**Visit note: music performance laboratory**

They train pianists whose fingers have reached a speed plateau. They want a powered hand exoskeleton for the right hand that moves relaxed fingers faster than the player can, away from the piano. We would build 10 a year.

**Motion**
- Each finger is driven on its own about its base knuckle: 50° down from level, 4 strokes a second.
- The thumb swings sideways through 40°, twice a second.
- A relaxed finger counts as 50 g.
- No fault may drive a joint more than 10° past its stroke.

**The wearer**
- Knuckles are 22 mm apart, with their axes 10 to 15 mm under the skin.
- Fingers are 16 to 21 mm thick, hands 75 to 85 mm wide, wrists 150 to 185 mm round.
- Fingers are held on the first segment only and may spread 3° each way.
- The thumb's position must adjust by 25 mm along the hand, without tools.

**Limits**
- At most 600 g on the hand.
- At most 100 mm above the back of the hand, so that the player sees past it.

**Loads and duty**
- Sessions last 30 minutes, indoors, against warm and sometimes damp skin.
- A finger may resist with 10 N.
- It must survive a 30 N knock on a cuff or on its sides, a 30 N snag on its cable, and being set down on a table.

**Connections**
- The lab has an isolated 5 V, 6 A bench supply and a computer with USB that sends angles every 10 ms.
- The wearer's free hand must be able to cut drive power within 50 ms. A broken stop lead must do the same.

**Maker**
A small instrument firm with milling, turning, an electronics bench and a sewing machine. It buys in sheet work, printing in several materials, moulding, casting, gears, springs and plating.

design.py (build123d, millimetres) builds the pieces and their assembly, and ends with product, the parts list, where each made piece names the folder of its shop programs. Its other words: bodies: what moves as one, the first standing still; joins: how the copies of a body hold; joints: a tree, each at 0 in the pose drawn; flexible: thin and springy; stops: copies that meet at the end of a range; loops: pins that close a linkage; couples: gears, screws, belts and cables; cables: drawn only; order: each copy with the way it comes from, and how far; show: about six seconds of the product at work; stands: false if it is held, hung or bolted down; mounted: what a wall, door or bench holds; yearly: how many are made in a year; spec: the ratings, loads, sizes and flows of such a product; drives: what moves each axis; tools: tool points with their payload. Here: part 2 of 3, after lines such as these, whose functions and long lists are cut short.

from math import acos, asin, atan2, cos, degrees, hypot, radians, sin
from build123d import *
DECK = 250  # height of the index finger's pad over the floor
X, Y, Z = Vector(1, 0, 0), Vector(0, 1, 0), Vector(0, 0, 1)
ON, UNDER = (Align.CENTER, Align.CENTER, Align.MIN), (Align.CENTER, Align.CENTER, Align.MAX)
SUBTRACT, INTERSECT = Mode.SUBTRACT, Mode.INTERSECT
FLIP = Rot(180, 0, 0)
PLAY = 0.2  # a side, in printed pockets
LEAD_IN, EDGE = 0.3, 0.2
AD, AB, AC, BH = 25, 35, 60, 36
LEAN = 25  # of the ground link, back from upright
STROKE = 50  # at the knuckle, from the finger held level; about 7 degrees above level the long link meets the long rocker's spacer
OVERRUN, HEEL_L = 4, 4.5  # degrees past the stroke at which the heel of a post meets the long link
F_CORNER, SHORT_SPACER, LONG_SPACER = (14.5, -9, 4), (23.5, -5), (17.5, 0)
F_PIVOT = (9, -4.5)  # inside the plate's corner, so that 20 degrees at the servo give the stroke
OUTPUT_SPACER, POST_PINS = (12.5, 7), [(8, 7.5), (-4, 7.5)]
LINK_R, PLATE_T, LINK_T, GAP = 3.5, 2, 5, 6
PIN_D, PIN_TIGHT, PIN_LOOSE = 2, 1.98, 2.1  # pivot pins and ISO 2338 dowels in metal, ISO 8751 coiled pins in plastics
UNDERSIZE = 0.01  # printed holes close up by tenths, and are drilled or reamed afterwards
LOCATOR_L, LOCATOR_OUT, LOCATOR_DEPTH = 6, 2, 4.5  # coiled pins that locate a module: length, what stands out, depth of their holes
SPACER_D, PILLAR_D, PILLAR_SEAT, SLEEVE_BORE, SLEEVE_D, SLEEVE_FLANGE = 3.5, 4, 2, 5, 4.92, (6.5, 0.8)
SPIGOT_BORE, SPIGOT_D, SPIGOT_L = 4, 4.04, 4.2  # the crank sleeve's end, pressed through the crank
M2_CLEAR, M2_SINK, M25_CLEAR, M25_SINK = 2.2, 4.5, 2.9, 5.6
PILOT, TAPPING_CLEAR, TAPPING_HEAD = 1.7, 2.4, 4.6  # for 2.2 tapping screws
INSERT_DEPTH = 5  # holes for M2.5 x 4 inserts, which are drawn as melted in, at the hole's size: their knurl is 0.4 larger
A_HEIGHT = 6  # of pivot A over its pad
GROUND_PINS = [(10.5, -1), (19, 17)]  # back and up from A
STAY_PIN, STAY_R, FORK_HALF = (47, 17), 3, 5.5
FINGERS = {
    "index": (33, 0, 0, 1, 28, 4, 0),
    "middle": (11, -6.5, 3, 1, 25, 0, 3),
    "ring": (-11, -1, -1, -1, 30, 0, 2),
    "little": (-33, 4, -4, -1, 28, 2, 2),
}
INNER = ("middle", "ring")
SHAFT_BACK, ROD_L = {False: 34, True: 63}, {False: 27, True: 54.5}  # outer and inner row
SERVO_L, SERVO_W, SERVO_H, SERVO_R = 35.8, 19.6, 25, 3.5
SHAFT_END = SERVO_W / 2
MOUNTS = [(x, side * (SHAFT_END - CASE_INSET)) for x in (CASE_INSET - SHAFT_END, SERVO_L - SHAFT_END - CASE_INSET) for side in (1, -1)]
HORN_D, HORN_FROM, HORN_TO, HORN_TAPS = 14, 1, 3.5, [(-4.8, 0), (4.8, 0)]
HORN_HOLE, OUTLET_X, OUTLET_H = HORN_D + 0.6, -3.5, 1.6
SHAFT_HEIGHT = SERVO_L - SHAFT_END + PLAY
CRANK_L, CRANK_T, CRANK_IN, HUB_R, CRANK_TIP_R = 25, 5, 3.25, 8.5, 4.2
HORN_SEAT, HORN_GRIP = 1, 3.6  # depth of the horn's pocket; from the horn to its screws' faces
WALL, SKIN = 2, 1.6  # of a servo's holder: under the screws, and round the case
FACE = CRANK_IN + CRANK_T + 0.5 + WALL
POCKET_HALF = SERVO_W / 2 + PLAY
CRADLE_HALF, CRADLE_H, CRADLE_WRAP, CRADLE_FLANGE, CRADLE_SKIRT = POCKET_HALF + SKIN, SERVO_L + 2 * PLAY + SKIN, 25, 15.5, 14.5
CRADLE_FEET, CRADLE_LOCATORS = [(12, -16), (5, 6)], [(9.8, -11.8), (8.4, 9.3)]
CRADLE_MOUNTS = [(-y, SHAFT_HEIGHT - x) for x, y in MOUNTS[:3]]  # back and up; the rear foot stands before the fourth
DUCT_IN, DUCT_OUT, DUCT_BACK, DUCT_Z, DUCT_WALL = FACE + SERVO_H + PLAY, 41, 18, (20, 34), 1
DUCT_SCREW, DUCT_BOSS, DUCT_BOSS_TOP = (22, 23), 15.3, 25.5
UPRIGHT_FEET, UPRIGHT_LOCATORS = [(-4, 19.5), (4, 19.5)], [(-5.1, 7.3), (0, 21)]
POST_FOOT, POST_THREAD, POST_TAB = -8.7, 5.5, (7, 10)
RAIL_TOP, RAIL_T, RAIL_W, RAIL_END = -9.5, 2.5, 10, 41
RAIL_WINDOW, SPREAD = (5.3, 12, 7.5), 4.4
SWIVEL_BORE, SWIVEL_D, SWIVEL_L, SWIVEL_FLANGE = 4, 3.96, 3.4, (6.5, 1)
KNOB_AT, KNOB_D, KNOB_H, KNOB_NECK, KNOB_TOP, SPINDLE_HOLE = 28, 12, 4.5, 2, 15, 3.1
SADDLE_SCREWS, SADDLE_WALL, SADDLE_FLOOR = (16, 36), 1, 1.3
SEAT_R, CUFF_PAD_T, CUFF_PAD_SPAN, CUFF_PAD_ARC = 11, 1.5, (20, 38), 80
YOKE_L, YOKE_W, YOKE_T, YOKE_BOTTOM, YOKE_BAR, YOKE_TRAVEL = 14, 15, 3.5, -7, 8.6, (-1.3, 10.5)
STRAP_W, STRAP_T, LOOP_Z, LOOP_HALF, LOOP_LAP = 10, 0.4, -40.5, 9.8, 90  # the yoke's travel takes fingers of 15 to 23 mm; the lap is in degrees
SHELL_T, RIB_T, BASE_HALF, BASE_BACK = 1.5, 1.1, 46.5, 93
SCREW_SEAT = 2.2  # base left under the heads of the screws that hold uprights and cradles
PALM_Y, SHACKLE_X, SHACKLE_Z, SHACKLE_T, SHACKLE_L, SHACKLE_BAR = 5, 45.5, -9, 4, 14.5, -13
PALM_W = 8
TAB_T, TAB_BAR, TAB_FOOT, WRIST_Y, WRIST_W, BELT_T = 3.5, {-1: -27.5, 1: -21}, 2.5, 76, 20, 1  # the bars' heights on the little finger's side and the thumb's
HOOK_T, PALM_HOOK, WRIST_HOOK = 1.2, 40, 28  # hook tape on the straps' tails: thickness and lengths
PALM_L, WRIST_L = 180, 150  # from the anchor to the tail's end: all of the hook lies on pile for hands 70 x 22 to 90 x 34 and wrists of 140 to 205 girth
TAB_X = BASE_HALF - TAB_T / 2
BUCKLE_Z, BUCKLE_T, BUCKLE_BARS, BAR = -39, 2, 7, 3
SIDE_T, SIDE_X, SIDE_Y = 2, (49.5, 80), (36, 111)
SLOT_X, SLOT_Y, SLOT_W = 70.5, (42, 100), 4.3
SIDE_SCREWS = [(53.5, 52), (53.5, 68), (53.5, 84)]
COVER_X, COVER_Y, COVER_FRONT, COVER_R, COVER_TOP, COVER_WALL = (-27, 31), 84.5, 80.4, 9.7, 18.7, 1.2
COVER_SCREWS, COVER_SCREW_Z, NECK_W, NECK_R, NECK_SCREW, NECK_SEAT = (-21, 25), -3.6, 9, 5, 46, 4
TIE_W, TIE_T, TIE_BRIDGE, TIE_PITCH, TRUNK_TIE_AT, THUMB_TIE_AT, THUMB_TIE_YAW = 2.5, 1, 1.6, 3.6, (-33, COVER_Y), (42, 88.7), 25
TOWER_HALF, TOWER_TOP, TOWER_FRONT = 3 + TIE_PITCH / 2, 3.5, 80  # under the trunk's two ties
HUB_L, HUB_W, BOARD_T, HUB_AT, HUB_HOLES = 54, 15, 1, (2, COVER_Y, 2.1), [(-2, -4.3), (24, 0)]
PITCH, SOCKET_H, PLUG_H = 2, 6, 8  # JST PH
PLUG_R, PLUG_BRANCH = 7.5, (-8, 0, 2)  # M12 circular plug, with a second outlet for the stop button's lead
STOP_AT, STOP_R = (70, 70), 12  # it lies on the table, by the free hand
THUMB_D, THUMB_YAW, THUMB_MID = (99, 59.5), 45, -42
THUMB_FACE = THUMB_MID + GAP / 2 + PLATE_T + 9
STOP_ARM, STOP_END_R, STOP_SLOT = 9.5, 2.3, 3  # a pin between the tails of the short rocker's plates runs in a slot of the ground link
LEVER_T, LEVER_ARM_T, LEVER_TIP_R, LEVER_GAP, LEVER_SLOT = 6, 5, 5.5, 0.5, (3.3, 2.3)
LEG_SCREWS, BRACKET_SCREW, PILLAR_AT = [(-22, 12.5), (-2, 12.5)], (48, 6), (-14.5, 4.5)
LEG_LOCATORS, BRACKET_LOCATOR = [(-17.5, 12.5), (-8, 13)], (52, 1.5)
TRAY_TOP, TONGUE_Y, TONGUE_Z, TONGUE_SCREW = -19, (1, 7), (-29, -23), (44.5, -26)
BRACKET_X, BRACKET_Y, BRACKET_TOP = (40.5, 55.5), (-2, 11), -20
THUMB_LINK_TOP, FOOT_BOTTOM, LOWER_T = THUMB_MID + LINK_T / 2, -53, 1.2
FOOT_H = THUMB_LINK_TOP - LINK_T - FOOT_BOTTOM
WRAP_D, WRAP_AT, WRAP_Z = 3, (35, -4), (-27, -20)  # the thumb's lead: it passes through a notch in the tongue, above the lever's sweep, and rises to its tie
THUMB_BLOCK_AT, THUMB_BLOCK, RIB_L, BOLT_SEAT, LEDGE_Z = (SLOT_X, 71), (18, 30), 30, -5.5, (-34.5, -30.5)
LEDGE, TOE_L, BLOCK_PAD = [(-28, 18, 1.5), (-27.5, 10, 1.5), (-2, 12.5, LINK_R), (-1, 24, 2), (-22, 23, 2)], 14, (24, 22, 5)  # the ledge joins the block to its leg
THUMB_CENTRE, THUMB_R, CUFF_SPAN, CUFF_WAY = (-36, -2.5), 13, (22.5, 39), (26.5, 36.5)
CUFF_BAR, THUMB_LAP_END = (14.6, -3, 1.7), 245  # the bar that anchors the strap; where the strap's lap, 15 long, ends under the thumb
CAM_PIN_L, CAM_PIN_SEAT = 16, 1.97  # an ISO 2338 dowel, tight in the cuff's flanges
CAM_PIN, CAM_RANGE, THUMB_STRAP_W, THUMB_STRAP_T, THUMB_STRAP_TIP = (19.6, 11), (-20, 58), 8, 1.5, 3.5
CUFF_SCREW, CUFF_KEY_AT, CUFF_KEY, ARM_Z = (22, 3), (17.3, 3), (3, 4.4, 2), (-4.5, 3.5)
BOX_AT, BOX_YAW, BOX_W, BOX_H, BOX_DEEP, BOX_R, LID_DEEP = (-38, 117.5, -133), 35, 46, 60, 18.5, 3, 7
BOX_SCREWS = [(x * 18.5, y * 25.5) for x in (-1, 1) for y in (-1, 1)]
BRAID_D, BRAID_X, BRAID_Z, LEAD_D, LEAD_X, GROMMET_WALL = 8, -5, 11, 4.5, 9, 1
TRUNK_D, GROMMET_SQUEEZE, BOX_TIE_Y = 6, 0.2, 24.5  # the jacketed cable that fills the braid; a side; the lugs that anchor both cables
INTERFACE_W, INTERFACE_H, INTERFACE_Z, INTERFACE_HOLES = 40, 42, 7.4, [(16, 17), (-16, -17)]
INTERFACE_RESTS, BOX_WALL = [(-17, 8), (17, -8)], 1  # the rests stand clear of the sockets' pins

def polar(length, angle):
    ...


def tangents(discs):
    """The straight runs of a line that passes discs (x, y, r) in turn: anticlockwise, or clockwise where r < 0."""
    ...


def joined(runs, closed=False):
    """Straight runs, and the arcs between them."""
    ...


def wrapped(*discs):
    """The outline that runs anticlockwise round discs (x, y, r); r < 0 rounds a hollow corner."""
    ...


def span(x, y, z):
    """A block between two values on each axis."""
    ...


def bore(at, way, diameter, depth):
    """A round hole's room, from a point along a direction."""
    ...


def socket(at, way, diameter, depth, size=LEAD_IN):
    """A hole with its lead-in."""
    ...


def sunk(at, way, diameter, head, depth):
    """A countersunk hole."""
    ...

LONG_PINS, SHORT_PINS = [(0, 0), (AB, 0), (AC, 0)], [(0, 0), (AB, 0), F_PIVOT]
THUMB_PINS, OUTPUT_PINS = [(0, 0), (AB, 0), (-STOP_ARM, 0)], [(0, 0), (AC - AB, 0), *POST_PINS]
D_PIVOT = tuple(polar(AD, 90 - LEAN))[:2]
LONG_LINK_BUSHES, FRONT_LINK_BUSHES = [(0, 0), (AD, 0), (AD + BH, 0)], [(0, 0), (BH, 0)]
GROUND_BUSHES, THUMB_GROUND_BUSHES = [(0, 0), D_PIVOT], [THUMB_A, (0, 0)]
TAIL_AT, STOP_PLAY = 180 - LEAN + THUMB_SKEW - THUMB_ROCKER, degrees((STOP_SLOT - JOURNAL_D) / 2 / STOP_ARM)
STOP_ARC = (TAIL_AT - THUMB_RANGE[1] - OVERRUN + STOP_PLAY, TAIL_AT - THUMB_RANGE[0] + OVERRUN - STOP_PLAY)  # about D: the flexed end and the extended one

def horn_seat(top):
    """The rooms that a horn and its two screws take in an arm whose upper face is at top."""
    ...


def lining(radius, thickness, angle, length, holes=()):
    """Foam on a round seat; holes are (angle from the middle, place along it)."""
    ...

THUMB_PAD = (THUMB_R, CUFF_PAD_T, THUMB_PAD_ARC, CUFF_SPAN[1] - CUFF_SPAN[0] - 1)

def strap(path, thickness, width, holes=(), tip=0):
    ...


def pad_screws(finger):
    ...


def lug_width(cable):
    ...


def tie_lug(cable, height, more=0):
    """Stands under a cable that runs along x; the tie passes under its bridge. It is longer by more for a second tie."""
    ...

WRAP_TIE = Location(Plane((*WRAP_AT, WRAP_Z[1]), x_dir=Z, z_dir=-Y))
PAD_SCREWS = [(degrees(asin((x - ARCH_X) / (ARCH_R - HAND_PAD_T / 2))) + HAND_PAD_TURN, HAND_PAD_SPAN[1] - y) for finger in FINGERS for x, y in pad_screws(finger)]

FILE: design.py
def make_shackle():
    """Hangs on its pin, along x; the palm strap turns round its lower bar."""
    with BuildPart() as shackle:
        with BuildSketch():
            with Locations((0, 2.5)):
                RectangleRounded(SHACKLE_L, 2.5 - SHACKLE_BAR + BAR / 2, 1.5, align=(Align.CENTER, Align.MAX))
            with Locations((0, SHACKLE_BAR + BAR / 2)):
                RectangleRounded(PALM_W + 0.5, 8, 0.5, align=(Align.CENTER, Align.MIN), mode=SUBTRACT)
        extrude(amount=SHACKLE_T)
        add(bore((-SHACKLE_L / 2, 0, SHACKLE_T / 2), X, PIN_LOOSE, SHACKLE_L), mode=SUBTRACT)
    return shackle.part


def make_wrist_buckle():
    with BuildPart() as buckle:
        with BuildSketch():
            RectangleRounded(WRIST_W + 1 + 2 * BAR, 2 * BUCKLE_BARS + BAR, BAR + 0.5)
            RectangleRounded(WRIST_W + 1, 2 * BUCKLE_BARS - BAR, 0.5, mode=SUBTRACT)
        extrude(amount=BUCKLE_T)
    return buckle.part


FOLD = TAB_T / 2 + BELT_T / 2 + 0.05  # radius of a strap's turn round a bar


def run_length(path):
    return Wire(joined(tangents(path))).length


def hand_strap(first, second, bar, length, lap):
    """Loop tape, pile outward: from the anchor, under the hand (two discs) and round a bar. The tail goes back along the outside, where its hook tape grips.
    The sewn end is lapped on the inside, so the pile runs right up to the anchor."""
    inside, outside = (*first[:2], BELT_T + 0.1 - first[2]), (*second[:2], -second[2] - BELT_T - HOOK_T)
    foot, tail_z = (-TAB_X, TAB_BAR[-1] - TAB_FOOT, FOLD), outside[1] + outside[2]
    to_go = length - run_length([foot, first, second, bar, outside, (second[0] - 1, tail_z, 0)])
    return [(first[0] + lap, inside[1] + inside[2], 0), inside, (-TAB_X, TAB_BAR[-1], FOLD), foot, first, second, bar, outside, (second[0] - 1 - to_go, tail_z, 0)]


def buckle_loop_path():
    """Once round the anchor and twice round the buckle's bar; the four layers are sewn through between them."""
    low, high, second = BUCKLE_Z + BUCKLE_BARS, TAB_BAR[1], FOLD + BELT_T + 0.1
    return [(TAB_X - BELT_T, (low + high) / 2, 0), (TAB_X, low, FOLD), (TAB_X, high, FOLD), (TAB_X, low, second), (TAB_X + second, high - TAB_FOOT, 0)]


PALM_STRAP = hand_strap((-25, -34, 16), (24, -32, 18), (SHACKLE_X, SHACKLE_Z + SHACKLE_BAR, -3.05), PALM_L, 2)
WRIST_STRAP = hand_strap((-15, -34, 22), (24, -38, 18), (TAB_X, BUCKLE_Z - BUCKLE_BARS, -FOLD - 0.05), WRIST_L, 15)
BUCKLE_LOOP = buckle_loop_path()


def make_palm_strap():
    return strap(PALM_STRAP, BELT_T, PALM_W)


def make_wrist_strap():
    return strap(WRIST_STRAP, BELT_T, WRIST_W)


def make_buckle_loop():
    return strap(BUCKLE_LOOP, BELT_T, WRIST_W)


def make_side_plate():
    (inside, outside), (front, back) = SIDE_X, SIDE_Y
    with BuildPart() as plate:
        with BuildSketch():
            add(wrapped((inside + 1, front + 1, 1), (outside - 6, front + 6, 6), (outside - 5, back - 5, 5), (inside + 4, 88, 4)))
            add(wrapped((SLOT_X, SLOT_Y[0] + SLOT_W / 2, SLOT_W / 2), (SLOT_X, SLOT_Y[1] - SLOT_W / 2, SLOT_W / 2)), mode=SUBTRACT)
        extrude(amount=SIDE_T)
        with Locations(*[(x, y, SIDE_T) for x, y in SIDE_SCREWS]):
            CounterSinkHole(M25_CLEAR / 2, M25_SINK / 2, counter_sink_angle=90)
    return plate.part


def make_cable_cover():
    """A half-round hood over the hub board, open at its front and ends, with a neck that runs forward between the long rods."""
    def tunnel(radius, bottom):
        return wrapped((COVER_Y - radius + 1, bottom + 1, 1), (COVER_Y + radius - 1, bottom + 1, 1), (COVER_Y, COVER_TOP - COVER_R, radius))
    (left, right), neck_top, flare = COVER_X, COVER_TOP - 0.5, NECK_W / 2 + NECK_R
    neck = [(0, NECK_SCREW, NECK_W / 2), (flare, COVER_FRONT - NECK_R, -NECK_R), (flare + 1, COVER_FRONT + 1, 1), (-flare - 1, COVER_FRONT + 1, 1), (-flare, COVER_FRONT - NECK_R, -NECK_R)]
    with BuildPart() as cover:
        extrude(Plane.YZ.offset(left) * tunnel(COVER_R, COVER_SCREW_Z - 3), right - left, dir=X)
        add(span((left, right), (0, COVER_FRONT), (COVER_SCREW_Z - 4, COVER_TOP)), mode=SUBTRACT)
        extrude(Pos(0, 0, neck_top) * wrapped(*neck), SKIN, dir=-Z)
        add(bore((0, NECK_SCREW, NECK_SEAT), Z, NECK_W - 1, neck_top - NECK_SEAT - 1))
        extrude(Plane.YZ.offset(left) * tunnel(COVER_R - COVER_WALL, COVER_SCREW_Z - 5), right - left, dir=X, mode=SUBTRACT)
        add([bore((0, NECK_SCREW, NECK_SEAT), Z, TAPPING_CLEAR, 2), bore((0, NECK_SCREW, NECK_SEAT + 2), Z, TAPPING_HEAD + 0.6, 20)], mode=SUBTRACT)
        for x in COVER_SCREWS:
            add(bore((x, BASE_BACK - 1, COVER_SCREW_Z), Y, TAPPING_CLEAR, 4), mode=SUBTRACT)
    return cover.part


def board(length, width, holes):
    with BuildPart() as laminate:
        Box(length, width, BOARD_T, align=ON)
        with Locations(*[(x, y, BOARD_T) for x, y in holes]):
            Hole(TAPPING_CLEAR / 2)
    return laminate.part


def make_hub_board():
    return board(HUB_L, HUB_W, HUB_HOLES)


def make_interface_board():
    return board(INTERFACE_W, INTERFACE_H, INTERFACE_HOLES)


# ---------------------------------------------------------------- thumb

THUMB = Location(Plane((*THUMB_D, 0), x_dir=polar(1, THUMB_YAW), z_dir=Z))


def tail_room():
    """Keeps the block's leg and the foot clear of the short rocker's tails when the thumb is flexed."""
    flexed, before = (polar(STOP_ARM, STOP_ARC[0] - STOP_PLAY + turn) for turn in (0, 12))
    return wrapped((0, 0, LINK_R + 0.5), (flexed.X, flexed.Y, STOP_END_R + 0.5), (before.X, before.Y, STOP_END_R + 0.5))


def make_thumb_block():
    """Slides under the side plate on its rib; its leg carries the thumb's ground link."""
    (x, y), (width, length) = THUMB_BLOCK_AT, THUMB_BLOCK
    with BuildPart() as block:
        outline = [(3 - width / 2, 3 - length / 2, 3), (width / 2 - 4, 4 - length / 2, 4), (width / 2 - 1, length / 2 - 6.5, 6.5), (3 - width / 2, length / 2 - 3, 3)]
        extrude(Pos(x, y, -SIDE_T) * wrapped(*outline), -SIDE_T - LEDGE_Z[1], dir=-Z)
        fillet(block.edges().group_by(Axis.Z)[-1], 2.5)
        extrude(THUMB * Pos(0, 0, LEDGE_Z[0]) * wrapped(*LEDGE), LEDGE_Z[1] - LEDGE_Z[0], dir=Z)
        extrude(THUMB * Pos(0, 0, THUMB_LINK_TOP) * wrapped(*[(*p, LINK_R) for p in LEG_SCREWS]), LEDGE_Z[0] - THUMB_LINK_TOP, dir=Z)
        extrude(THUMB * Pos(0, 0, LEDGE_Z[0]) * wrapped(*LEDGE[:2]), TOE_L, dir=-Z)  # a toe that guards the ground link's end
        with BuildSketch(Plane.XY.offset(-SIDE_T)), Locations((x, y)):
            SlotOverall(RIB_L, SLOT_W - 0.5, rotation=90)
            Rectangle(SLOT_W + 1, 7, mode=SUBTRACT)
        extrude(amount=SIDE_T - 0.7)
        roof, inside = -SIDE_T - 2.2, [(u, v, r - 1.2) for u, v, r in outline]
        extrude(Pos(x, y, roof) * wrapped(*inside), roof - LEDGE_Z[1] - 1.5, dir=-Z, mode=SUBTRACT)  # hollow, open below
        with BuildSketch(Plane.XY.offset(LEDGE_Z[0])), Locations((x - 1, y + 3)):
            RectangleRounded(width - 5, length - 11, 2)
        extrude(amount=8, mode=SUBTRACT)
        add([bore((x, y, roof), -Z, 11, roof - BOLT_SEAT + 3), span((x - width / 2 + 1, x + width / 2 + 2.6), (y - 1, y + 1), (BOLT_SEAT - 3, roof))])
        with BuildSketch(Plane.YZ.offset(x - width / 2)), Locations((y, LEDGE_Z[1] + BLOCK_PAD[1] / 2)):  # window behind the pad
            RectangleRounded(BLOCK_PAD[0] - 8, BLOCK_PAD[1] - 8, 3)
        extrude(amount=WALL, mode=SUBTRACT)
        add(bore((x, y, 0), -Z, 4.5, 20), mode=SUBTRACT)
        with BuildSketch(Plane.XY.offset(BOLT_SEAT)), Locations((x, y)):  # holds the M4 bolt's head
            RegularPolygon(3.5 + PLAY, 6, major_radius=False, rotation=30)
        extrude(amount=-4, mode=SUBTRACT)
        extrude(THUMB * Pos(0, 0, THUMB_LINK_TOP) * tail_room(), PLATE_T + 1, dir=Z, mode=SUBTRACT)
        for p in LEG_SCREWS:
            add(THUMB * socket((*p, THUMB_LINK_TOP), Z, 3.5, INSERT_DEPTH + 1), mode=SUBTRACT)
        for p in LEG_LOCATORS:
            add(THUMB * socket((*p, THUMB_LINK_TOP), Z, PIN_LOOSE - UNDERSIZE, LOCATOR_DEPTH), mode=SUBTRACT)
    return block.part


def make_block_pad():
    with BuildPart() as pad:
        with BuildSketch():
            RectangleRounded(*BLOCK_PAD[:2], 2)
        extrude(amount=BLOCK_PAD[2])
    return pad.part


def make_thumb_tray():
    """The case is screwed to its floor from below, flush over the lever."""
    middle, floor = SERVO_L / 2 - SHAFT_END, THUMB_FACE - WALL
    with BuildPart() as tray:
        with BuildSketch(Plane.XY.offset(floor)), Locations((middle, 0)):
            RectangleRounded(SERVO_L + 2 * (PLAY + SKIN), 2 * CRADLE_HALF, SERVO_R + SKIN)
        extrude(amount=TRAY_TOP - floor)
        fillet(tray.edges().group_by(Axis.Z)[0], 1.5)
        fillet(tray.edges().group_by(Axis.Z)[-1], 0.6)
        extrude(Pos(0, 0, floor) * wrapped((*PILLAR_AT, 3.5), (PILLAR_AT[0] + 5, PILLAR_AT[1] - 1, 4.5)), TRAY_TOP - floor, dir=Z)
        add(span((SERVO_L - SHAFT_END, BRACKET_SCREW[0]), TONGUE_Y, TONGUE_Z))
        with BuildSketch(Plane.XY.offset(THUMB_FACE)), Locations((middle, 0)):
            RectangleRounded(SERVO_L + 2 * PLAY, 2 * POCKET_HALF, SERVO_R)
        extrude(amount=SERVO_H, mode=SUBTRACT)
        chamfer(tray.faces().sort_by(Axis.Z)[-1].inner_wires()[0].edges(), 0.5)
        add([sunk((*p, floor), Z, M2_CLEAR - UNDERSIZE, M2_SINK, WALL) for p in MOUNTS], mode=SUBTRACT)
        rear, thick = Plane.XZ.offset(-TONGUE_Y[1]) * Pos(WRAP_AT[0], 0), TONGUE_Y[1] - TONGUE_Y[0]
        extrude(rear * wrapped((-4, TONGUE_Z[1], 1), (4, TONGUE_Z[1], 1), (1.5, WRAP_Z[1] + 2, 1), (-1.5, WRAP_Z[1] + 2, 1)), thick, dir=-Y)  # the tongue arches over the lead's notch
        extrude(rear * wrapped((0, TONGUE_Z[0], WRAP_D / 2 + PLAY), (0, WRAP_Z[0], WRAP_D / 2 + PLAY)), thick, dir=-Y, mode=SUBTRACT)
        add(WRAP_TIE * tie_lug(WRAP_D, TONGUE_Y[0] - WRAP_AT[1] - WRAP_D / 2))
        add([bore((0, 0, floor), Z, HORN_HOLE, WALL), bore((*PILLAR_AT, floor), Z, M2_CLEAR, 20), socket((*PILLAR_AT, floor), Z, PILLAR_D + PLAY, PILLAR_SEAT)], mode=SUBTRACT)
        with BuildSketch(Plane.XY.offset(floor)), Locations((14.5, 0)):  # window
            RectangleRounded(10, HORN_D, 2)
        extrude(amount=WALL, mode=SUBTRACT)
        add(bore((TONGUE_SCREW[0], TONGUE_Y[1], TONGUE_SCREW[1]), -Y, PILOT, 6), mode=SUBTRACT)
    return tray.part


def make_rear_bracket():
    """Stands on the tail of the thumb's ground link and takes the tray's tongue."""
    with BuildPart() as bracket:
        with BuildSketch(Plane.XZ.offset(-BRACKET_Y[1])):
            Polygon((BRACKET_X[0], THUMB_LINK_TOP), (BRACKET_X[1] - 1, THUMB_LINK_TOP), (BRACKET_X[1], BRACKET_TOP), (BRACKET_X[0], BRACKET_TOP), align=None)
        extrude(amount=BRACKET_Y[1] - BRACKET_Y[0])
        fillet([e for e in bracket.edges() if e.center().Z > THUMB_LINK_TOP + 1], 1.5)
        add(span((BRACKET_X[0], BRACKET_SCREW[0] + PLAY), (TONGUE_Y[0] - PLAY, TONGUE_Y[1]), (TONGUE_Z[0] - PLAY, TONGUE_Z[1] + PLAY)), mode=SUBTRACT)
        add(span((BRACKET_X[0], BRACKET_SCREW[0] - 3.5), (BRACKET_Y[0] + 1.5, BRACKET_Y[1] - 1.5), (THUMB_LINK_TOP + 1.5, TONGUE_Z[0] - 1.7)), mode=SUBTRACT)  # pocket
        add(span((BRACKET_SCREW[0] + PLAY, BRACKET_X[1] - 1.7), (BRACKET_Y[0] + 1.5, BRACKET_Y[1] - 1.5), (THUMB_LINK_TOP + 7.5, BRACKET_TOP - 1.5)), mode=SUBTRACT)  # hollow
        screw = (TONGUE_SCREW[0], BRACKET_Y[1], TONGUE_SCREW[1])
        add([bore(screw, -Y, TAPPING_CLEAR, 4), bore(screw, -Y, TAPPING_HEAD, 2)], mode=SUBTRACT)
        add(socket((*BRACKET_SCREW, THUMB_LINK_TOP), Z, 3.5, INSERT_DEPTH + 1), mode=SUBTRACT)
        add(socket((*BRACKET_LOCATOR, THUMB_LINK_TOP), Z, PIN_LOOSE - UNDERSIZE, LOCATOR_DEPTH), mode=SUBTRACT)
    return bracket.part


def make_thumb_foot():
    """Spaces the lower plate from the ground link."""
    front, rear = LEG_SCREWS
    with BuildPart() as foot:
        extrude(wrapped((*front, LINK_R), (-1, 4.5, -4), (*BRACKET_SCREW, LINK_R), (*rear, LINK_R)), FOOT_H, dir=Z)
        for ends in (((3.5, 11.8), (BRACKET_SCREW[0] - 5, 6.6)), ((-13, 12.4), (-12.5, 12.4))):  # hollow
            extrude(wrapped(*[(*p, LINK_R - RIB_T) for p in ends]), FOOT_H, dir=Z, mode=SUBTRACT)
        extrude(tail_room(), FOOT_H, dir=Z, mode=SUBTRACT)
        for p in LEG_LOCATORS:
            add(socket((*p, FOOT_H), -Z, PIN_LOOSE - UNDERSIZE, FOOT_H), mode=SUBTRACT)
        with Locations(*LEG_SCREWS, BRACKET_SCREW):
            Hole(M25_CLEAR / 2)
    return foot.part


LOWER_PLATE = [(-22, 12.5, 4.5), (-6, -14, 4), (17, -37, 3), (48, 6, 5), (-2, 12.5, 4.6)]
LOWER_WINDOW = [(-15, 7, 2), (-3, -13, 3), (9, -20, 3), (24, -19, 3), (41, 3.5, 2), (-2, 7, 2)]


def make_lower_plate():
    """Guards the thumb linkage from below. Drawn underside up."""
    with BuildPart() as plate:
        for outline, mode in ((LOWER_PLATE, Mode.ADD), (LOWER_WINDOW, SUBTRACT)):
            extrude(wrapped(*[(x, -y, r) for x, y, r in outline[::-1]]), LOWER_T, dir=Z, mode=mode)
        with Locations(*[(x, -y, LOWER_T) for x, y in (*LEG_SCREWS, BRACKET_SCREW)]):
            Hole(M25_CLEAR / 2)
    return plate.part


def make_thumb_lever():
    """Turns the thumb's short rocker by the long pin at E; the slot takes up any offset of the servo's shaft from D."""
    with BuildPart() as lever:
        extrude(wrapped((0, 0, HUB_R - 0.3), (AB, 0, LEVER_TIP_R)), LEVER_ARM_T, dir=Z)
        fillet(lever.edges().group_by(Axis.Z)[-1], 1.5)
        Cylinder(HUB_R, LEVER_T, align=ON)
        add(horn_seat(LEVER_T), mode=SUBTRACT)
        extrude(wrapped((13.5, 0, 5.2), (AB - 8, 0, 4.1)), LEVER_ARM_T - 1.4, dir=Z, mode=SUBTRACT)  # pocket
        with BuildSketch(), Locations((AB, 0)):
            SlotOverall(*LEVER_SLOT)
        extrude(amount=LEVER_ARM_T - 1.2, mode=SUBTRACT)
        chamfer(lever.faces().sort_by(Axis.Z)[0].inner_wires().sort_by(Axis.X)[-1].edges(), LEAD_IN)
    return lever.part


def make_thumb_arm():
    """In the frame of the output plates: x out from the knuckle, y along the thumb, z down."""
    end, (centre, height) = CUFF_SPAN[0], THUMB_CENTRE
    with BuildPart() as arm:
        extrude(Pos(0, 0, ARM_Z[0]) * wrapped((10, 14.2, 2.7), (-12, end, 2.7), (-18.5, end, 2.7), (-18.5, 13, 2.7), (-14, 9, 2.7), (-7.5, 8.5, -3)), ARM_Z[1] - ARM_Z[0], dir=Z)
        fillet(arm.edges().group_by(Axis.Z)[0] + arm.edges().group_by(Axis.Z)[-1], 1.8)
        add(span((-30, 30), (end, end + 5), (-9, 9)), mode=SUBTRACT)
        with BuildSketch():
            add(wrapped((-12, 10, 1), (-6, 6.2, 2), (9.3, 5.2, 1), (9.3, 12, 1), (-10, 13, 1)))
        extrude(amount=GAP / 2 - PLAY, both=True)
        extrude(Pos(0, 0, ARM_Z[1]) * wrapped((-9.5, 14.5, 2), (5, 14, 1.5), (-9.5, 19, 2)), ARM_Z[1] - ARM_Z[0] - 1.5, dir=-Z, mode=SUBTRACT)  # pocket
        with Locations(*POST_PINS):
            Hole((PIN_TIGHT - UNDERSIZE) / 2)
        with BuildSketch(Plane.XZ.offset(-end)), Locations((centre + CUFF_KEY_AT[0], -height - CUFF_KEY_AT[1])):  # keys the cuff
            RectangleRounded(*CUFF_KEY[:2], 0.6)
        extrude(amount=-CUFF_KEY[2])
        chamfer(arm.edges().group_by(Axis.Y)[-1], LEAD_IN)
        add(bore((centre + CUFF_SCREW[0], end, -height - CUFF_SCREW[1]), -Y, PILOT, 5.5), mode=SUBTRACT)
    return arm.part


CUFF_CORE = [(13, 3.1, 2.3), (11.85, 19, 3.5), (-6.6, 12.8, 1.5)]  # what the strap runs over


def thumb_strap_path():
    """An eye round the cuff's bar, lapped and sewn on the outside; then under the thumb, over the core and past the cam."""
    half, grip = THUMB_STRAP_T / 2 + 0.05, THUMB_R - CUFF_PAD_T
    lap = grip + half + THUMB_STRAP_T + 0.05
    start = polar(lap, THUMB_LAP_END) - polar(0.3, THUMB_LAP_END + 90)
    over = [(x, y, -r - half) for x, y, r in ((0, 0, grip), CUFF_CORE[2], CUFF_CORE[1])]
    return [(start.X, start.Y, 0), (0, 0, lap), (*CUFF_BAR[:2], CUFF_BAR[2] + half), *over, (20.15, 7.6, 4), (33, -22.7, 0)]


THUMB_STRAP = thumb_strap_path()


def make_thumb_cuff():
    """A C round the thumb's axis, z; the strap runs between its flanges, which carry its bar."""
    (back, front), way = CUFF_SPAN, CUFF_WAY
    flange = [(10, -4.2, 1), (14.5, -1.8, 3.5), (19.5, 5.3, -2), (20, 10.7, 3), (19.5, 15.3, 2.5), (11.8, 20, 4.3), (-7.3, 13, 1)]
    with BuildPart() as cuff:
        extrude(Pos(0, 0, way[1]) * wrapped(*flange), front - way[1], dir=Z)
        fillet(cuff.edges().group_by(Axis.Z)[-1], 0.7)
        extrude(Pos(0, 0, back) * wrapped(flange[0], flange[1], (*CUFF_SCREW, 3.5), *flange[4:]), way[0] - back, dir=Z)
        extrude(Pos(0, 0, way[0]) * wrapped(*CUFF_CORE), way[1] - way[0], dir=Z)
        add(bore((*CUFF_BAR[:2], way[0]), Z, 2 * CUFF_BAR[2], way[1] - way[0]))
        add(bore((0, 0, 0), Z, 2 * THUMB_R, 50), mode=SUBTRACT)
        extrude(Pos(0, 0, front) * wrapped((-0.5, 15.1, 0.5), (0, 0, -THUMB_R - 1.4), (12.6, 9, 0.8), (13.4, 18.5, 0.8), (11.3, 20.4, 1)), 11, dir=-Z, mode=SUBTRACT)  # recess
        extrude(Pos(0, 0, front) * wrapped((10.6, 11.5, 0.8), (14.6, 7.4, 1), (16.4, 8, 1), (16.6, 14.5, 1), (11.3, 20.4, 0.9)), 0.8, dir=-Z, mode=SUBTRACT)  # its shallow step, up to the pin
        add(socket((*CAM_PIN, front), -Z, CAM_PIN_SEAT - UNDERSIZE, front - back), mode=SUBTRACT)
        add([bore((*CUFF_SCREW, back), Z, TAPPING_CLEAR, 2), bore((*CUFF_SCREW, back + 2), Z, TAPPING_HEAD, way[0] - back - 2)], mode=SUBTRACT)
        with BuildSketch(Plane.XY.offset(back)), Locations(CUFF_KEY_AT):
            RectangleRounded(CUFF_KEY[0] + 2 * PLAY, CUFF_KEY[1] + 2 * PLAY, 0.6)
        extrude(amount=CUFF_KEY[2] + 0.3, mode=SUBTRACT)
    return cuff.part


def make_thumb_pad():
    return lining(*THUMB_PAD)


def make_thumb_strap():
    return strap(THUMB_STRAP, THUMB_STRAP_T, THUMB_STRAP_W, tip=THUMB_STRAP_TIP)


def make_buckle_cam():
    """The eccentric lies behind the pin, so the strap's pull rolls it tighter; lifting the lever frees the strap."""
    with BuildPart() as cam:
        extrude(wrapped((-1.15, -1.1, 2), (3.6, -8.8, 0.9), (2.8, 3.5, 1.2), (0, 0, 2.4)), CUFF_WAY[1] - CUFF_WAY[0] - 2 * PLAY, dir=Z)
        Hole((PIN_LOOSE - UNDERSIZE) / 2)
    return cam.part


# ---------------------------------------------------------------- cable box

GROMMETS = [(BRAID_X, 1, BRAID_D), (LEAD_X, -1, LEAD_D)]


BOX_TIES = [(Location(Plane((x, end * BOX_TIE_Y, BOX_DEEP), x_dir=Y, z_dir=Z)), diameter) for x, end, diameter in GROMMETS]


def box_half(depth, side):
    """A tray on z = 0 with corner pillars, and half of each grommet's seat in its rim."""
    with BuildPart() as half:
        with BuildSketch():
            RectangleRounded(BOX_W, BOX_H, BOX_R)
        extrude(amount=depth)
        fillet(half.edges().group_by(Axis.Z)[0], 1.2)
        with BuildSketch(Plane.XY.offset(BOX_WALL)):
            RectangleRounded(BOX_W - 2 * BOX_WALL, BOX_H - 2 * BOX_WALL, BOX_R - BOX_WALL)
            with Locations(*[(x + (x > 0) - 0.5, y + (y > 0) - 0.5) for x, y in BOX_SCREWS]):
                RectangleRounded(7, 7, 2, mode=SUBTRACT)
        extrude(amount=depth, mode=SUBTRACT)
        for x, end, diameter in GROMMETS:
            add(bore((side * x, end * BOX_H / 2, depth), -Y * end, diameter + 2 * (GROMMET_WALL - GROMMET_SQUEEZE), BOX_WALL), mode=SUBTRACT)
    return half.part

def make_cable_box():
    with BuildPart() as box:
        add(box_half(BOX_DEEP, 1))
        with BuildSketch(Plane.XY.offset(BOX_WALL)):  # the pillars hang from the rim
            RectangleRounded(BOX_W - 2 * BOX_WALL, BOX_H - 2 * BOX_WALL, BOX_R - BOX_WALL)
        extrude(amount=BOX_DEEP - BOX_WALL - 6, mode=SUBTRACT)
        for x, y in BOX_SCREWS:
            add(socket((x, y, BOX_DEEP), -Z, PILOT, 6), mode=SUBTRACT)
        for x, y in INTERFACE_HOLES:
            add(bore((x, y, BOX_WALL), Z, 5.5, INTERFACE_Z - BOX_WALL))
            add(bore((x, y, INTERFACE_Z), -Z, PILOT, 6.1), mode=SUBTRACT)
        for x, y in INTERFACE_RESTS:
            add(bore((x, y, BOX_WALL), Z, 3, INTERFACE_Z - BOX_WALL))
        for frame, cable in BOX_TIES:
            add(frame * tie_lug(cable, BOX_DEEP - cable / 2 - BOX_WALL))
    return box.part


def make_box_lid():
    with BuildPart() as lid:
        add(box_half(LID_DEEP, -1))
        with Locations(FLIP), Locations(*BOX_SCREWS):
            CounterBoreHole(TAPPING_CLEAR / 2, TAPPING_HEAD / 2, LID_DEEP - 2)
    return lid.part


# ---------------------------------------------------------------- standard parts

def dowel(length):
    with BuildPart() as pin:
        Cylinder(PIN_D / 2, length, align=ON)
        chamfer(pin.edges().filter_by(GeomType.CIRCLE), 0.2)
    return pin.part


def coiled_pin(length):
    """As it sits in a 2 mm hole; free, it is 2.2 across."""
    with BuildPart() as pin:
        Cylinder(PIN_D / 2 + 0.02, length, align=ON)
        chamfer(pin.edges().filter_by(GeomType.CIRCLE), 0.15)
        Hole(0.75)
    return pin.part


def screw(d, length, head, height, key=0, dome=0):
    """With a hexagon socket of size key, or else a cross recess. A negative height sinks the head."""
    top = max(height, 0)
    with BuildPart() as part:
        if height < 0:
            Cone(d / 2, head / 2, -height, align=UNDER)
        else:
            Cylinder(head / 2, height, align=ON)
            if dome:
                chamfer(part.edges().sort_by(Axis.Z)[-1], dome)
        Cylinder(d / 2, length, align=UNDER)
        with BuildSketch(Plane.XY.offset(top)):
            if key:
                RegularPolygon(key / 2, 6, major_radius=False)
            else:
                Rectangle(d, d / 4)
                Rectangle(d / 4, d)
        extrude(amount=-0.6 * abs(height or d), mode=SUBTRACT)
    return part.part


def ring(outside, inside, height, align=ON):
    with BuildPart() as part:
        Cylinder(outside / 2, height, align=align)
        Hole(inside / 2)
    return part.part


def set_screw(length):
    with BuildPart() as part:
        Cylinder(1.25, length, align=UNDER)
        with BuildSketch():
            RegularPolygon(0.65, 6, major_radius=False)
        extrude(amount=-1.5, mode=SUBTRACT)
    return part.part


def hex_bolt(length):
    with BuildPart() as part:
        with BuildSketch():
            RegularPolygon(3.5, 6, major_radius=False)
        extrude(amount=2.8)
        Cylinder(2, length, align=UNDER)
    return part.part


def wing_nut():
    with BuildPart() as part:
        Cone(4, 3.2, 5.2, align=ON)
        with BuildSketch(Plane.XZ):
            add(wrapped((2.8, 2.6, 0.7), (7.6, 8, 2.4), (3, 4.6, 0.5)))
            mirror(about=Plane.YZ)
        extrude(amount=0.8, both=True)
        Hole(2)
    return part.part


def knob():
    with BuildPart() as part:
        Cylinder(KNOB_D / 2, KNOB_H, align=UNDER)
        chamfer(part.edges().filter_by(GeomType.CIRCLE), 0.4)
        Cylinder(3, KNOB_H + KNOB_NECK, align=UNDER)
        add(bore((0, 0, -KNOB_H - KNOB_NECK), Z, 3, 5.2), mode=SUBTRACT)
    return part.part


def ph_socket(poles):
    with BuildPart() as part:
        Box(PITCH * poles + 1.9, 4.5, SOCKET_H, align=ON)
        with Locations((0, 0, 1.5)):
            Box(PITCH * poles + 0.7, 3.4, SOCKET_H, align=ON, mode=SUBTRACT)
        with Locations((0, 2, 2.5)):  # key
            Box(PITCH * poles - 2.4, 1, SOCKET_H, align=ON, mode=SUBTRACT)
    return part.part


def ph_plug(poles):
    with BuildPart() as part:
        with Locations((0, 0, 1.5)):
            Box(PITCH * poles + 0.7, 3.43, PLUG_H - 1.5, align=ON)
        with Locations((0, 1.9, 2.7)):
            Box(PITCH * poles - 2.6, 0.6, PLUG_H - 2.7, align=ON)
    return part.part


def grommet(cable, tail):
    """A strain-relief bush on z = 0, the wall's outer face."""
    with BuildPart() as part:
        Cylinder(cable / 2 + GROMMET_WALL, BOX_WALL, align=UNDER)
        Cone(cable / 2 + GROMMET_WALL + 0.7, cable / 2 + 0.5, tail, align=ON)
        add(bore((0, 0, -BOX_WALL), -Z, cable + 2 * GROMMET_WALL + 1.4, 1))
        Hole(cable / 2)
    return part.part


def hook_tape(path, length, width):
    """Lies on the inside of the last length of a strap's tail."""
    line = [(x, y, r + (BELT_T + HOOK_T) / 2) for x, y, r in path[-3:]]
    (a, b), (_, end) = tangents(line)
    start = a + (b - a).normalized() * (run_length(line) - length)
    return strap([(start.X, start.Y, 0), line[1], (end.X, end.Y, 0)], HOOK_T, width)


def cable_tie(cable, turn=0):
    """Round a cable along x, and the bridge of its lug; its head is turned from the top."""
    half, under = lug_width(cable) / 2, -cable / 2 - TIE_BRIDGE
    with BuildPart() as part:
        with BuildSketch(Plane.YZ):
            for more, mode in ((TIE_T, Mode.ADD), (0, SUBTRACT)):
                add(wrapped((-half, under, more + 0.02), (half, under, more + 0.02), (0, 0, cable / 2 + more)), mode=mode)
        extrude(amount=TIE_W / 2, both=True)
        with Locations(Rot(-turn, 0, 0) * Pos(0, 0, cable / 2 + 0.3)):
            Box(TIE_W + 1.8, 4, 3, align=ON)
    return part.part


BOX = Location(Plane(BOX_AT, x_dir=polar(1, 180 + BOX_YAW), z_dir=polar(1, 90 + BOX_YAW)))
TRUNK_END = (BOX * Pos(BRAID_X, BOX_TIE_Y - 3, BOX_DEEP)).position
TRUNK_START = (COVER_X[0] + 2, COVER_Y, BRAID_Z)
TRUNK_BEND = Edge.make_spline([(TRUNK_TIE_AT[0] - TOWER_HALF - 0.5, COVER_Y, BRAID_Z), (-58, 107, 0), (TRUNK_END.X, TRUNK_END.Y, -55)], tangents=[-X, (0, 0.85, -0.55), -Z])


def trunk_sleeve():
    """From the cover, round the wrist's little-finger side, down to the box."""
    with BuildPart() as part:
        with BuildLine():
            Line(TRUNK_START, TRUNK_BEND @ 0)
            add(TRUNK_BEND)
            Line(TRUNK_BEND @ 1, TRUNK_END)
        with BuildSketch(Plane(TRUNK_START, z_dir=X)):
            Circle(BRAID_D / 2)
            Circle(TRUNK_D / 2, mode=SUBTRACT)
        sweep()
    return part.part


def stop_switch():
    """A grip along z, from where its lead enters, with a mushroom head under the thumb."""
    with BuildPart() as part:
        with BuildSketch(Plane.XZ) as outline:
            Polygon((0, 0), (3, 0), (4, 8), (10, 14), (STOP_R, 52), (STOP_R, 58), (7, 58), (7, 63), (STOP_R, 63), (STOP_R, 71), (0, 71), align=None)
            fillet(outline.vertices().sort_by_distance((STOP_R, 71))[0], 5)
        revolve(axis=Axis.Z)
    return part.part


def lead_plug():
    """Along z, from where the lead enters."""
    with BuildPart() as part:
        with BuildSketch(Plane.XZ):
            Polygon((0, 0), (3.5, 0), (5.5, 8), (5.5, 20), (PLUG_R, 20), (PLUG_R, 30), (4.5, 30), (4.5, 34), (0, 34), align=None)
        revolve(axis=Axis.Z)
        add(bore(PLUG_BRANCH, Vector(0, 0, 14) - PLUG_BRANCH, 5, 14))
    return part.part


# ---------------------------------------------------------------- layout

HAND = Pos(0, 0, DECK)
places, bodies = {}, {"base": []}
joins, joints, loops, couples, stops, drives, tools, order = [], [], [], [], [], [], [], []


def put(piece, place, body="base"):
    """Stands one more copy of a piece in the product, and gives its name."""
    places.setdefault(piece, []).append(place)
    copy = f"{piece}-{len(places[piece])}"
    bodies.setdefault(body, []).append(copy)
    return copy


def at(frame, *point):
    return list((frame * Pos(*point)).position)


def way(frame, direction=Z):
    return list((frame * Pos(direction)).position - frame.position)


def facing(point, z_dir, x_dir=None):
    return Location(Plane(point, x_dir=x_dir, z_dir=z_dir))


def step(copies, frame=None, direction=Z, travel=15):
    """Copies go in from a direction of a frame; the first of a group are only laid down."""
    copies = [copies] if isinstance(copies, str) else list(copies)
    return {"put": copies, "from": way(frame, direction), "travel": travel} if frame else {"put": copies}


def group(name, *steps):
    order.append({"group": name, "steps": list(steps)})
    return "@" + name


def join(how, piece, *others):
    joins.extend([other, piece, how] for other in others)


def hinge(name, on, moves, frame, *point, **more):
    joints.append({"name": name, "type": "hinge", "on": on, "moves": moves, "at": at(frame, *point), "axis": way(frame), **more})


def close(first, second, frame, *point, **more):
    loops.append({"between": [first, second], "at": at(frame, *point), "axis": way(frame), **more})


def inserts(piece, frames, body, size="M2.5"):
    """Knurled brass inserts."""
    copies = [put(f"Insert {size}", frame, body) for frame in frames]
    join("press", piece, *copies)  # they are melted in with a hot tip
    return [step(copy, frame, travel=6) for copy, frame in zip(copies, frames)]


def locators(piece, frames, body="base", length=LOCATOR_L, out=LOCATOR_OUT):
    """Coiled pins that stand out of a piece, along the z of their frames."""
    copies = [put(f"Coiled pin 2x{length}", frame * Pos(0, 0, out - length), body) for frame in frames]
    join("press", piece, *copies)
    return step(copies, frames[0], travel=length)


def screws(piece, frames, body="base", travel=12):
    """Machine screws go in with thread locker."""
    return [step([put(piece, frame, body) for frame in frames], frames[0], travel=travel)]


def tie(piece, frame, *held, body="base"):
    """A cable tie round a lug and what lies on it."""
    copy = put(piece, frame, body)
    for other in held:
        join("tie", other, copy)
    return {"put": [copy], "in_place": "tied"}


def bushed(name, piece, frame, seats, body, pins=()):
    """A black link about the middle plane of a frame, with its bushes pressed in to their flanges; pins are (place, length, what stands out above)."""
    link = put(piece, frame * Pos(0, 0, -LINK_T / 2), body)
    bushes = [put("Pivot bush", frame * Pos(*seat, LINK_T / 2) * FLIP, body) for seat in seats]
    join("press", link, *bushes)
    return link, group(name, step(link), step(bushes, frame, travel=8), *(locators(link, [frame * Pos(*p, LINK_T / 2)], body, length, out) for p, length, out in pins))


def linkage(name, plane, angle, ground, travel):
    """Rockers, black links and output plates, from pivot A of a plane whose x points back and y up. Its stop is the thumb's pin, or a finger's long link."""
    thumb, turn = name == "thumb", Rot(0, 0, 90 + angle)
    rocker = plane * turn
    short = plane * Pos(*D_PIVOT) * turn
    output = plane * Pos(polar(AB, 90 + angle) - polar(BH, 90 - LEAN)) * turn
    down = Rot(0, 0, 180 - LEAN - angle)
    long_link, front_link = short * Pos(AB, 0) * down, rocker * Pos(AC, 0) * down
    halves, near, dowels, near_screws, stop_pin = [], [], [], [], None
    for part, frame, plates, holes, spacer in (
        ("rocker", rocker, ["Long rocker plate"] * 2, LONG_PINS, LONG_SPACER),
        ("short rocker", short, ["Thumb rocker plate"] * 2, THUMB_PINS, LONG_SPACER) if thumb else ("short rocker", short, ["Short rocker plate left", "Short rocker plate right"], SHORT_PINS, SHORT_SPACER),
        ("output", output, ["Output plate left", "Output plate right"], OUTPUT_PINS, OUTPUT_SPACER),
    ):
        body, outside = f"{name} {part}", GAP / 2 + PLATE_T
        far, pins = put(plates[0], frame * FLIP * Pos(0, 0, GAP / 2), body), []
        near.append(put(plates[1], frame * Pos(0, 0, GAP / 2), body))
        for hole in holes:
            if hole in POST_PINS:
                dowels.append(put("Dowel 2x10", frame * Pos(*hole, -outside), body))
                pins.append(dowels[-1])
            else:
                pins.append(put("Driving pin" if thumb and frame is short and hole == (AB, 0) else "Pivot pin", frame * Pos(*hole, -GAP / 2), body))
            if hole == (-STOP_ARM, 0):
                stop_pin = pins[-1]
            join("press", pins[-1], far, near[-1])
        halves.append(group(f"{body} half", step(far), step(pins, plane, travel=12), step(put("Spacer", frame * Pos(*spacer, -GAP / 2), body), plane),
                            *screws("Screw M2x4 sunk", [frame * Pos(*spacer, -outside) * FLIP], body)))
        near_screws.append(put("Screw M2x4 sunk", frame * Pos(*spacer, outside), body))
    anvil, long_group = bushed(f"{name} long link", "Long link", long_link, LONG_LINK_BUSHES, f"{name} long link")
    links = [long_group, bushed(f"{name} front link", "Front link", front_link, FRONT_LINK_BUSHES, f"{name} front link")[1]]
    hinge(name, ground, f"{name} rocker", rocker, 0, 0, range=list(travel))
    hinge(f"{name} D", ground, f"{name} short rocker", short, 0, 0)
    hinge(f"{name} E", f"{name} short rocker", f"{name} long link", short, AB, 0)
    hinge(f"{name} C", f"{name} rocker", f"{name} front link", rocker, AC, 0)
    hinge(f"{name} H", f"{name} long link", f"{name} output", output, 0, 0)
    close(f"{name} rocker", f"{name} long link", rocker, AB, 0)
    close(f"{name} front link", f"{name} output", output, AC - AB, 0)

    def stack(ground_link, *between):
        """Three links go onto the long rocker's pins, the other halves come up through them, and the near plates are pressed down to the shoulders."""
        return group(f"{name} linkage", step(halves[0]), *(step(part, plane, travel=30) for part in (ground_link, *links)), *(step(half, plane, -Z) for half in halves[1:]),
                     *(step(part, plane, travel=30) for part in between), step(near, plane), step(near_screws, plane))
    return short, output, dowels, stack, stop_pin or anvil


def finger_cuff(name, output, spread, lift):
    """Post, swivelling rail, saddle, and the knob that jacks the yoke up to tighten the strap."""
    fixed, cuff, spindle, slider = (f"{name} {part}" for part in ("output", "cuff", "knob", "yoke"))
    axis = output * facing((0, 0, 0), X, Y)
    frame, under = axis * Rot(0, 0, spread), RAIL_TOP - RAIL_T
    post = put("Post", output * Pos(0, 0, -GAP / 2), fixed)
    washer = put("Thrust washer", axis * Pos(0, 0, RAIL_TOP), fixed)
    sleeve = put("Swivel sleeve", axis * Pos(0, 0, POST_FOOT - SWIVEL_L), fixed)
    rail, saddle = put("Finger rail", frame * Pos(0, 0, under), cuff), put("Saddle", frame, cuff)
    pad = put("Finger pad", frame * facing((CUFF_PAD_SPAN[0], 0, -AB), X, Y), cuff)
    jack = frame * Pos(KNOB_AT, 0, 0)
    screw_copy, head = put("Spindle", jack * Pos(0, 0, under - 0.1) * FLIP, spindle), put("Knob", jack * Pos(0, 0, KNOB_TOP), spindle)
    yoke, nut = (put(piece, jack * Pos(0, 0, YOKE_BOTTOM + lift), slider) for piece in ("Yoke", "Yoke nut"))
    web = put("Finger strap", jack * facing((-STRAP_W / 2, 0, lift), X, Y), slider)
    join("glue", saddle, pad)
    join("glue", screw_copy, head)
    join("glue", yoke, nut)
    join("sew", yoke, web)  # to itself, round the bar
    hinge(f"{name} spread", fixed, cuff, axis, 0, 0, (RAIL_TOP + under) / 2, range=[-SPREAD - spread, SPREAD - spread], holds_by="load")
    stops.extend({"joint": f"{name} spread", "at": end * SPREAD - spread, "between": [rail, post]} for end in (-1, 1))
    travel = [end - lift for end in YOKE_TRAVEL]
    hinge(spindle, cuff, spindle, jack, 0, 0, (RAIL_TOP + under) / 2, range=[-360 * end / 0.5 for end in travel[::-1]], holds_by=[screw_copy, nut])
    joints.append({"name": slider, "type": "slide", "on": cuff, "moves": slider, "at": at(jack, 0, 0, YOKE_BOTTOM + lift), "axis": way(jack), "range": travel})
    couples.append({"follows": slider, "drive": spindle, "ratio": -0.5 / 360, "between": [nut, screw_copy]})
    stops.extend([{"joint": slider, "at": travel[0], "between": [nut, rail]}, {"joint": slider, "at": travel[1], "between": [nut, head]}])
    tools.append({"on": saddle, "at": at(jack, 0, 0, -AB), "payload_kg": 0.05})
    seat = group(f"{name} saddle", step(saddle), *inserts(saddle, [frame * Pos(x, 0, under) for x in SADDLE_SCREWS], cuff, "M2"), step(pad, frame, -Z))
    frame_group = group(slider, step(yoke), step(nut, frame, -Z))
    return post, group(cuff, step(rail), step(screw_copy, frame, -Z, 30), step(seat, frame, -Z), *screws("Screw M2x6 sunk", [frame * Pos(x, 0, RAIL_TOP) for x in SADDLE_SCREWS], cuff),
                       step(sleeve, frame, -Z), step(washer, frame), step(post, frame), *screws("Screw M2x8 pan", [axis * Pos(0, 0, POST_FOOT - SWIVEL_L - SWIVEL_FLANGE[1]) * FLIP], fixed),
                       step(frame_group, frame, travel=25), {"put": [web], "in_place": "threaded"}, step(head, frame))


def servo(frame, horn, holder, holder_steps, mounts, arm, body, moving):
    """A servo is screwed into its holder, and an arm goes onto its horn."""
    case, output = put("Servo case", frame, body), put("Servo output", horn, moving)
    return case, output, [step(holder), *holder_steps, step([case, output], frame, -Z, 30), *screws("Screw M2x6 sunk", [frame * Pos(*p, WALL) for p in mounts], body), step(arm, frame),
                          *screws("Screw M2x6 sunk", [horn * Pos(*p, HORN_TO + HORN_GRIP) for p in HORN_TAPS], moving)]


def finger(name):
    x, y, height, side, angle, spread, lift = FINGERS[name]
    inner, hand = name in INNER, "right" if side > 0 else "left"
    pad = HAND * Pos(x, y, height)
    plane, stand = pad * facing((0, 0, A_HEIGHT), X, Y), pad * Pos(0, SHAFT_BACK[inner], 0)
    _, output, dowels, stack, anvil = linkage(name, plane, angle, "base", (-angle, STROKE - angle))
    post, cuff = finger_cuff(name, output, spread, lift)
    join("press", post, *dowels)
    stops.append({"joint": name, "at": STROKE - angle + OVERRUN, "between": [post, anvil]})
    ground, ground_group = bushed(f"{name} ground link", "Stayed ground link" if inner else "Ground link", plane, GROUND_BUSHES, "base")

    # The crank's pin K lies a rod's length from F.
    shaft = Vector(SHAFT_BACK[inner], SHAFT_HEIGHT - A_HEIGHT)
    pivot = Vector(D_PIVOT) + Vector(F_PIVOT).rotate(Axis.Z, 90 + angle)
    reach = pivot - shaft
    crank_angle = degrees(atan2(reach.Y, reach.X) - acos((reach.length ** 2 + CRANK_L ** 2 - ROD_L[inner] ** 2) / (2 * reach.length * CRANK_L)))
    along = shaft + polar(CRANK_L, crank_angle) - pivot
    rod = plane * Pos(pivot) * Rot(0, 0, degrees(atan2(along.Y, along.X)))
    rod_group = bushed(f"{name} rod", "Long push rod" if inner else "Short push rod", rod, [(0, 0)], f"{name} rod")[1]
    hub = plane * Pos(shaft) * Rot(0, 0, crank_angle) * (Location() if side > 0 else FLIP)
    moving = f"{name} crank"
    hinge(f"{name} servo", "base", moving, plane, shaft.X, shaft.Y, side * FACE)
    hinge(f"{name} F", f"{name} short rocker", f"{name} rod", rod, 0, 0)
    close(f"{name} rod", moving, rod, ROD_L[inner], 0)

    upright = put("Upright", pad)
    holding = [put("Coiled pin 2x14", plane * Pos(*p, -7)) for p in GROUND_PINS]
    for pin in holding:
        join("press", pin, upright, ground)
    linked = stack(ground_group, rod_group, cuff)
    module = group(f"{name} finger", step(upright), *inserts(upright, [pad * Pos(*p) * FLIP for p in UPRIGHT_FEET], "base"), locators(upright, [pad * Pos(*p) * FLIP for p in UPRIGHT_LOCATORS]),
                   step(linked, pad, Vector(0, -1, 1).normalized(), 70), step(holding, plane, travel=16))
    cradle, crank = put(f"Servo cradle {hand}", stand), put("Crank", hub * Pos(0, 0, CRANK_IN), moving)
    ready = [*inserts(cradle, [stand * Pos(side * u, v) * FLIP for u, v in CRADLE_FEET], "base"), locators(cradle, [stand * Pos(side * u, v) * FLIP for u, v in CRADLE_LOCATORS])]
    case, horn, steps = servo(stand * facing((side * FACE, 0, SHAFT_HEIGHT), -X * side, -Z), hub * Pos(0, 0, FACE) * FLIP, cradle, ready,
                              [(u, side * v) for u, v in MOUNTS[:len(CRADLE_MOUNTS)]], crank, "base", moving)
    unit = group(f"{name} drive", *steps)
    # At 5 V the servo stalls at 0.43 N m, runs free at 370 deg/s, and makes 258 deg/s with its rated 0.13 N m; a sine of 50 degrees at 4 Hz asks 256.
    drives.append({"joint": name, "by": [case, horn], "rated": 0.038, "peak": 0.127, "speed": 865})  # the least in the stroke: the step-up is 3.4 with the finger level, 2.5 in the middle and 2.35 flexed
    feet = [HAND * Pos(*p, height - SCREW_SEAT) * FLIP for p in pad_screws(name)]
    order.extend([step(module, HAND, travel=70), *screws("Screw M2.5x6 button", feet[:2], travel=20)])
    if inner:
        pin = put("Coiled pin 2x10", plane * Pos(*STAY_PIN, -5))
        join("press", pin, base, ground)
        order.append(step(pin, HAND, X * side, 11))
    sleeve = put("Crank sleeve", hub * Pos(CRANK_L, 0, -CRANK_IN), moving)
    join("press", crank, sleeve)
    order.extend([{"put": [unit], "path": [[0, 0, LOCATOR_OUT + 0.5], [side * 70, 0, 0]]}, *screws("Screw M2.5x6 button", feet[2:], travel=20), step(sleeve, hub, -Z, 12),
                  *screws("Screw M2.5x6 button", [hub * Pos(CRANK_L, 0, CRANK_IN + SPIGOT_L)], moving)])
    return stand


def duct(name):
    """It goes over the leads once all four servos stand, so that no plug has to pass through it."""
    side, inner, stand = FINGERS[name][3], name in INNER, stands[name]
    cover = put(f"{'Inner' if inner else 'Outer'} duct {'right' if side > 0 else 'left'}", stand)
    order.extend([step(cover, stand, Y if inner else X * side, 25), *screws("Tapping screw", [stand * facing((side * DUCT_SCREW[0], DUCT_BACK - 0.8, DUCT_SCREW[1]), Y)])])
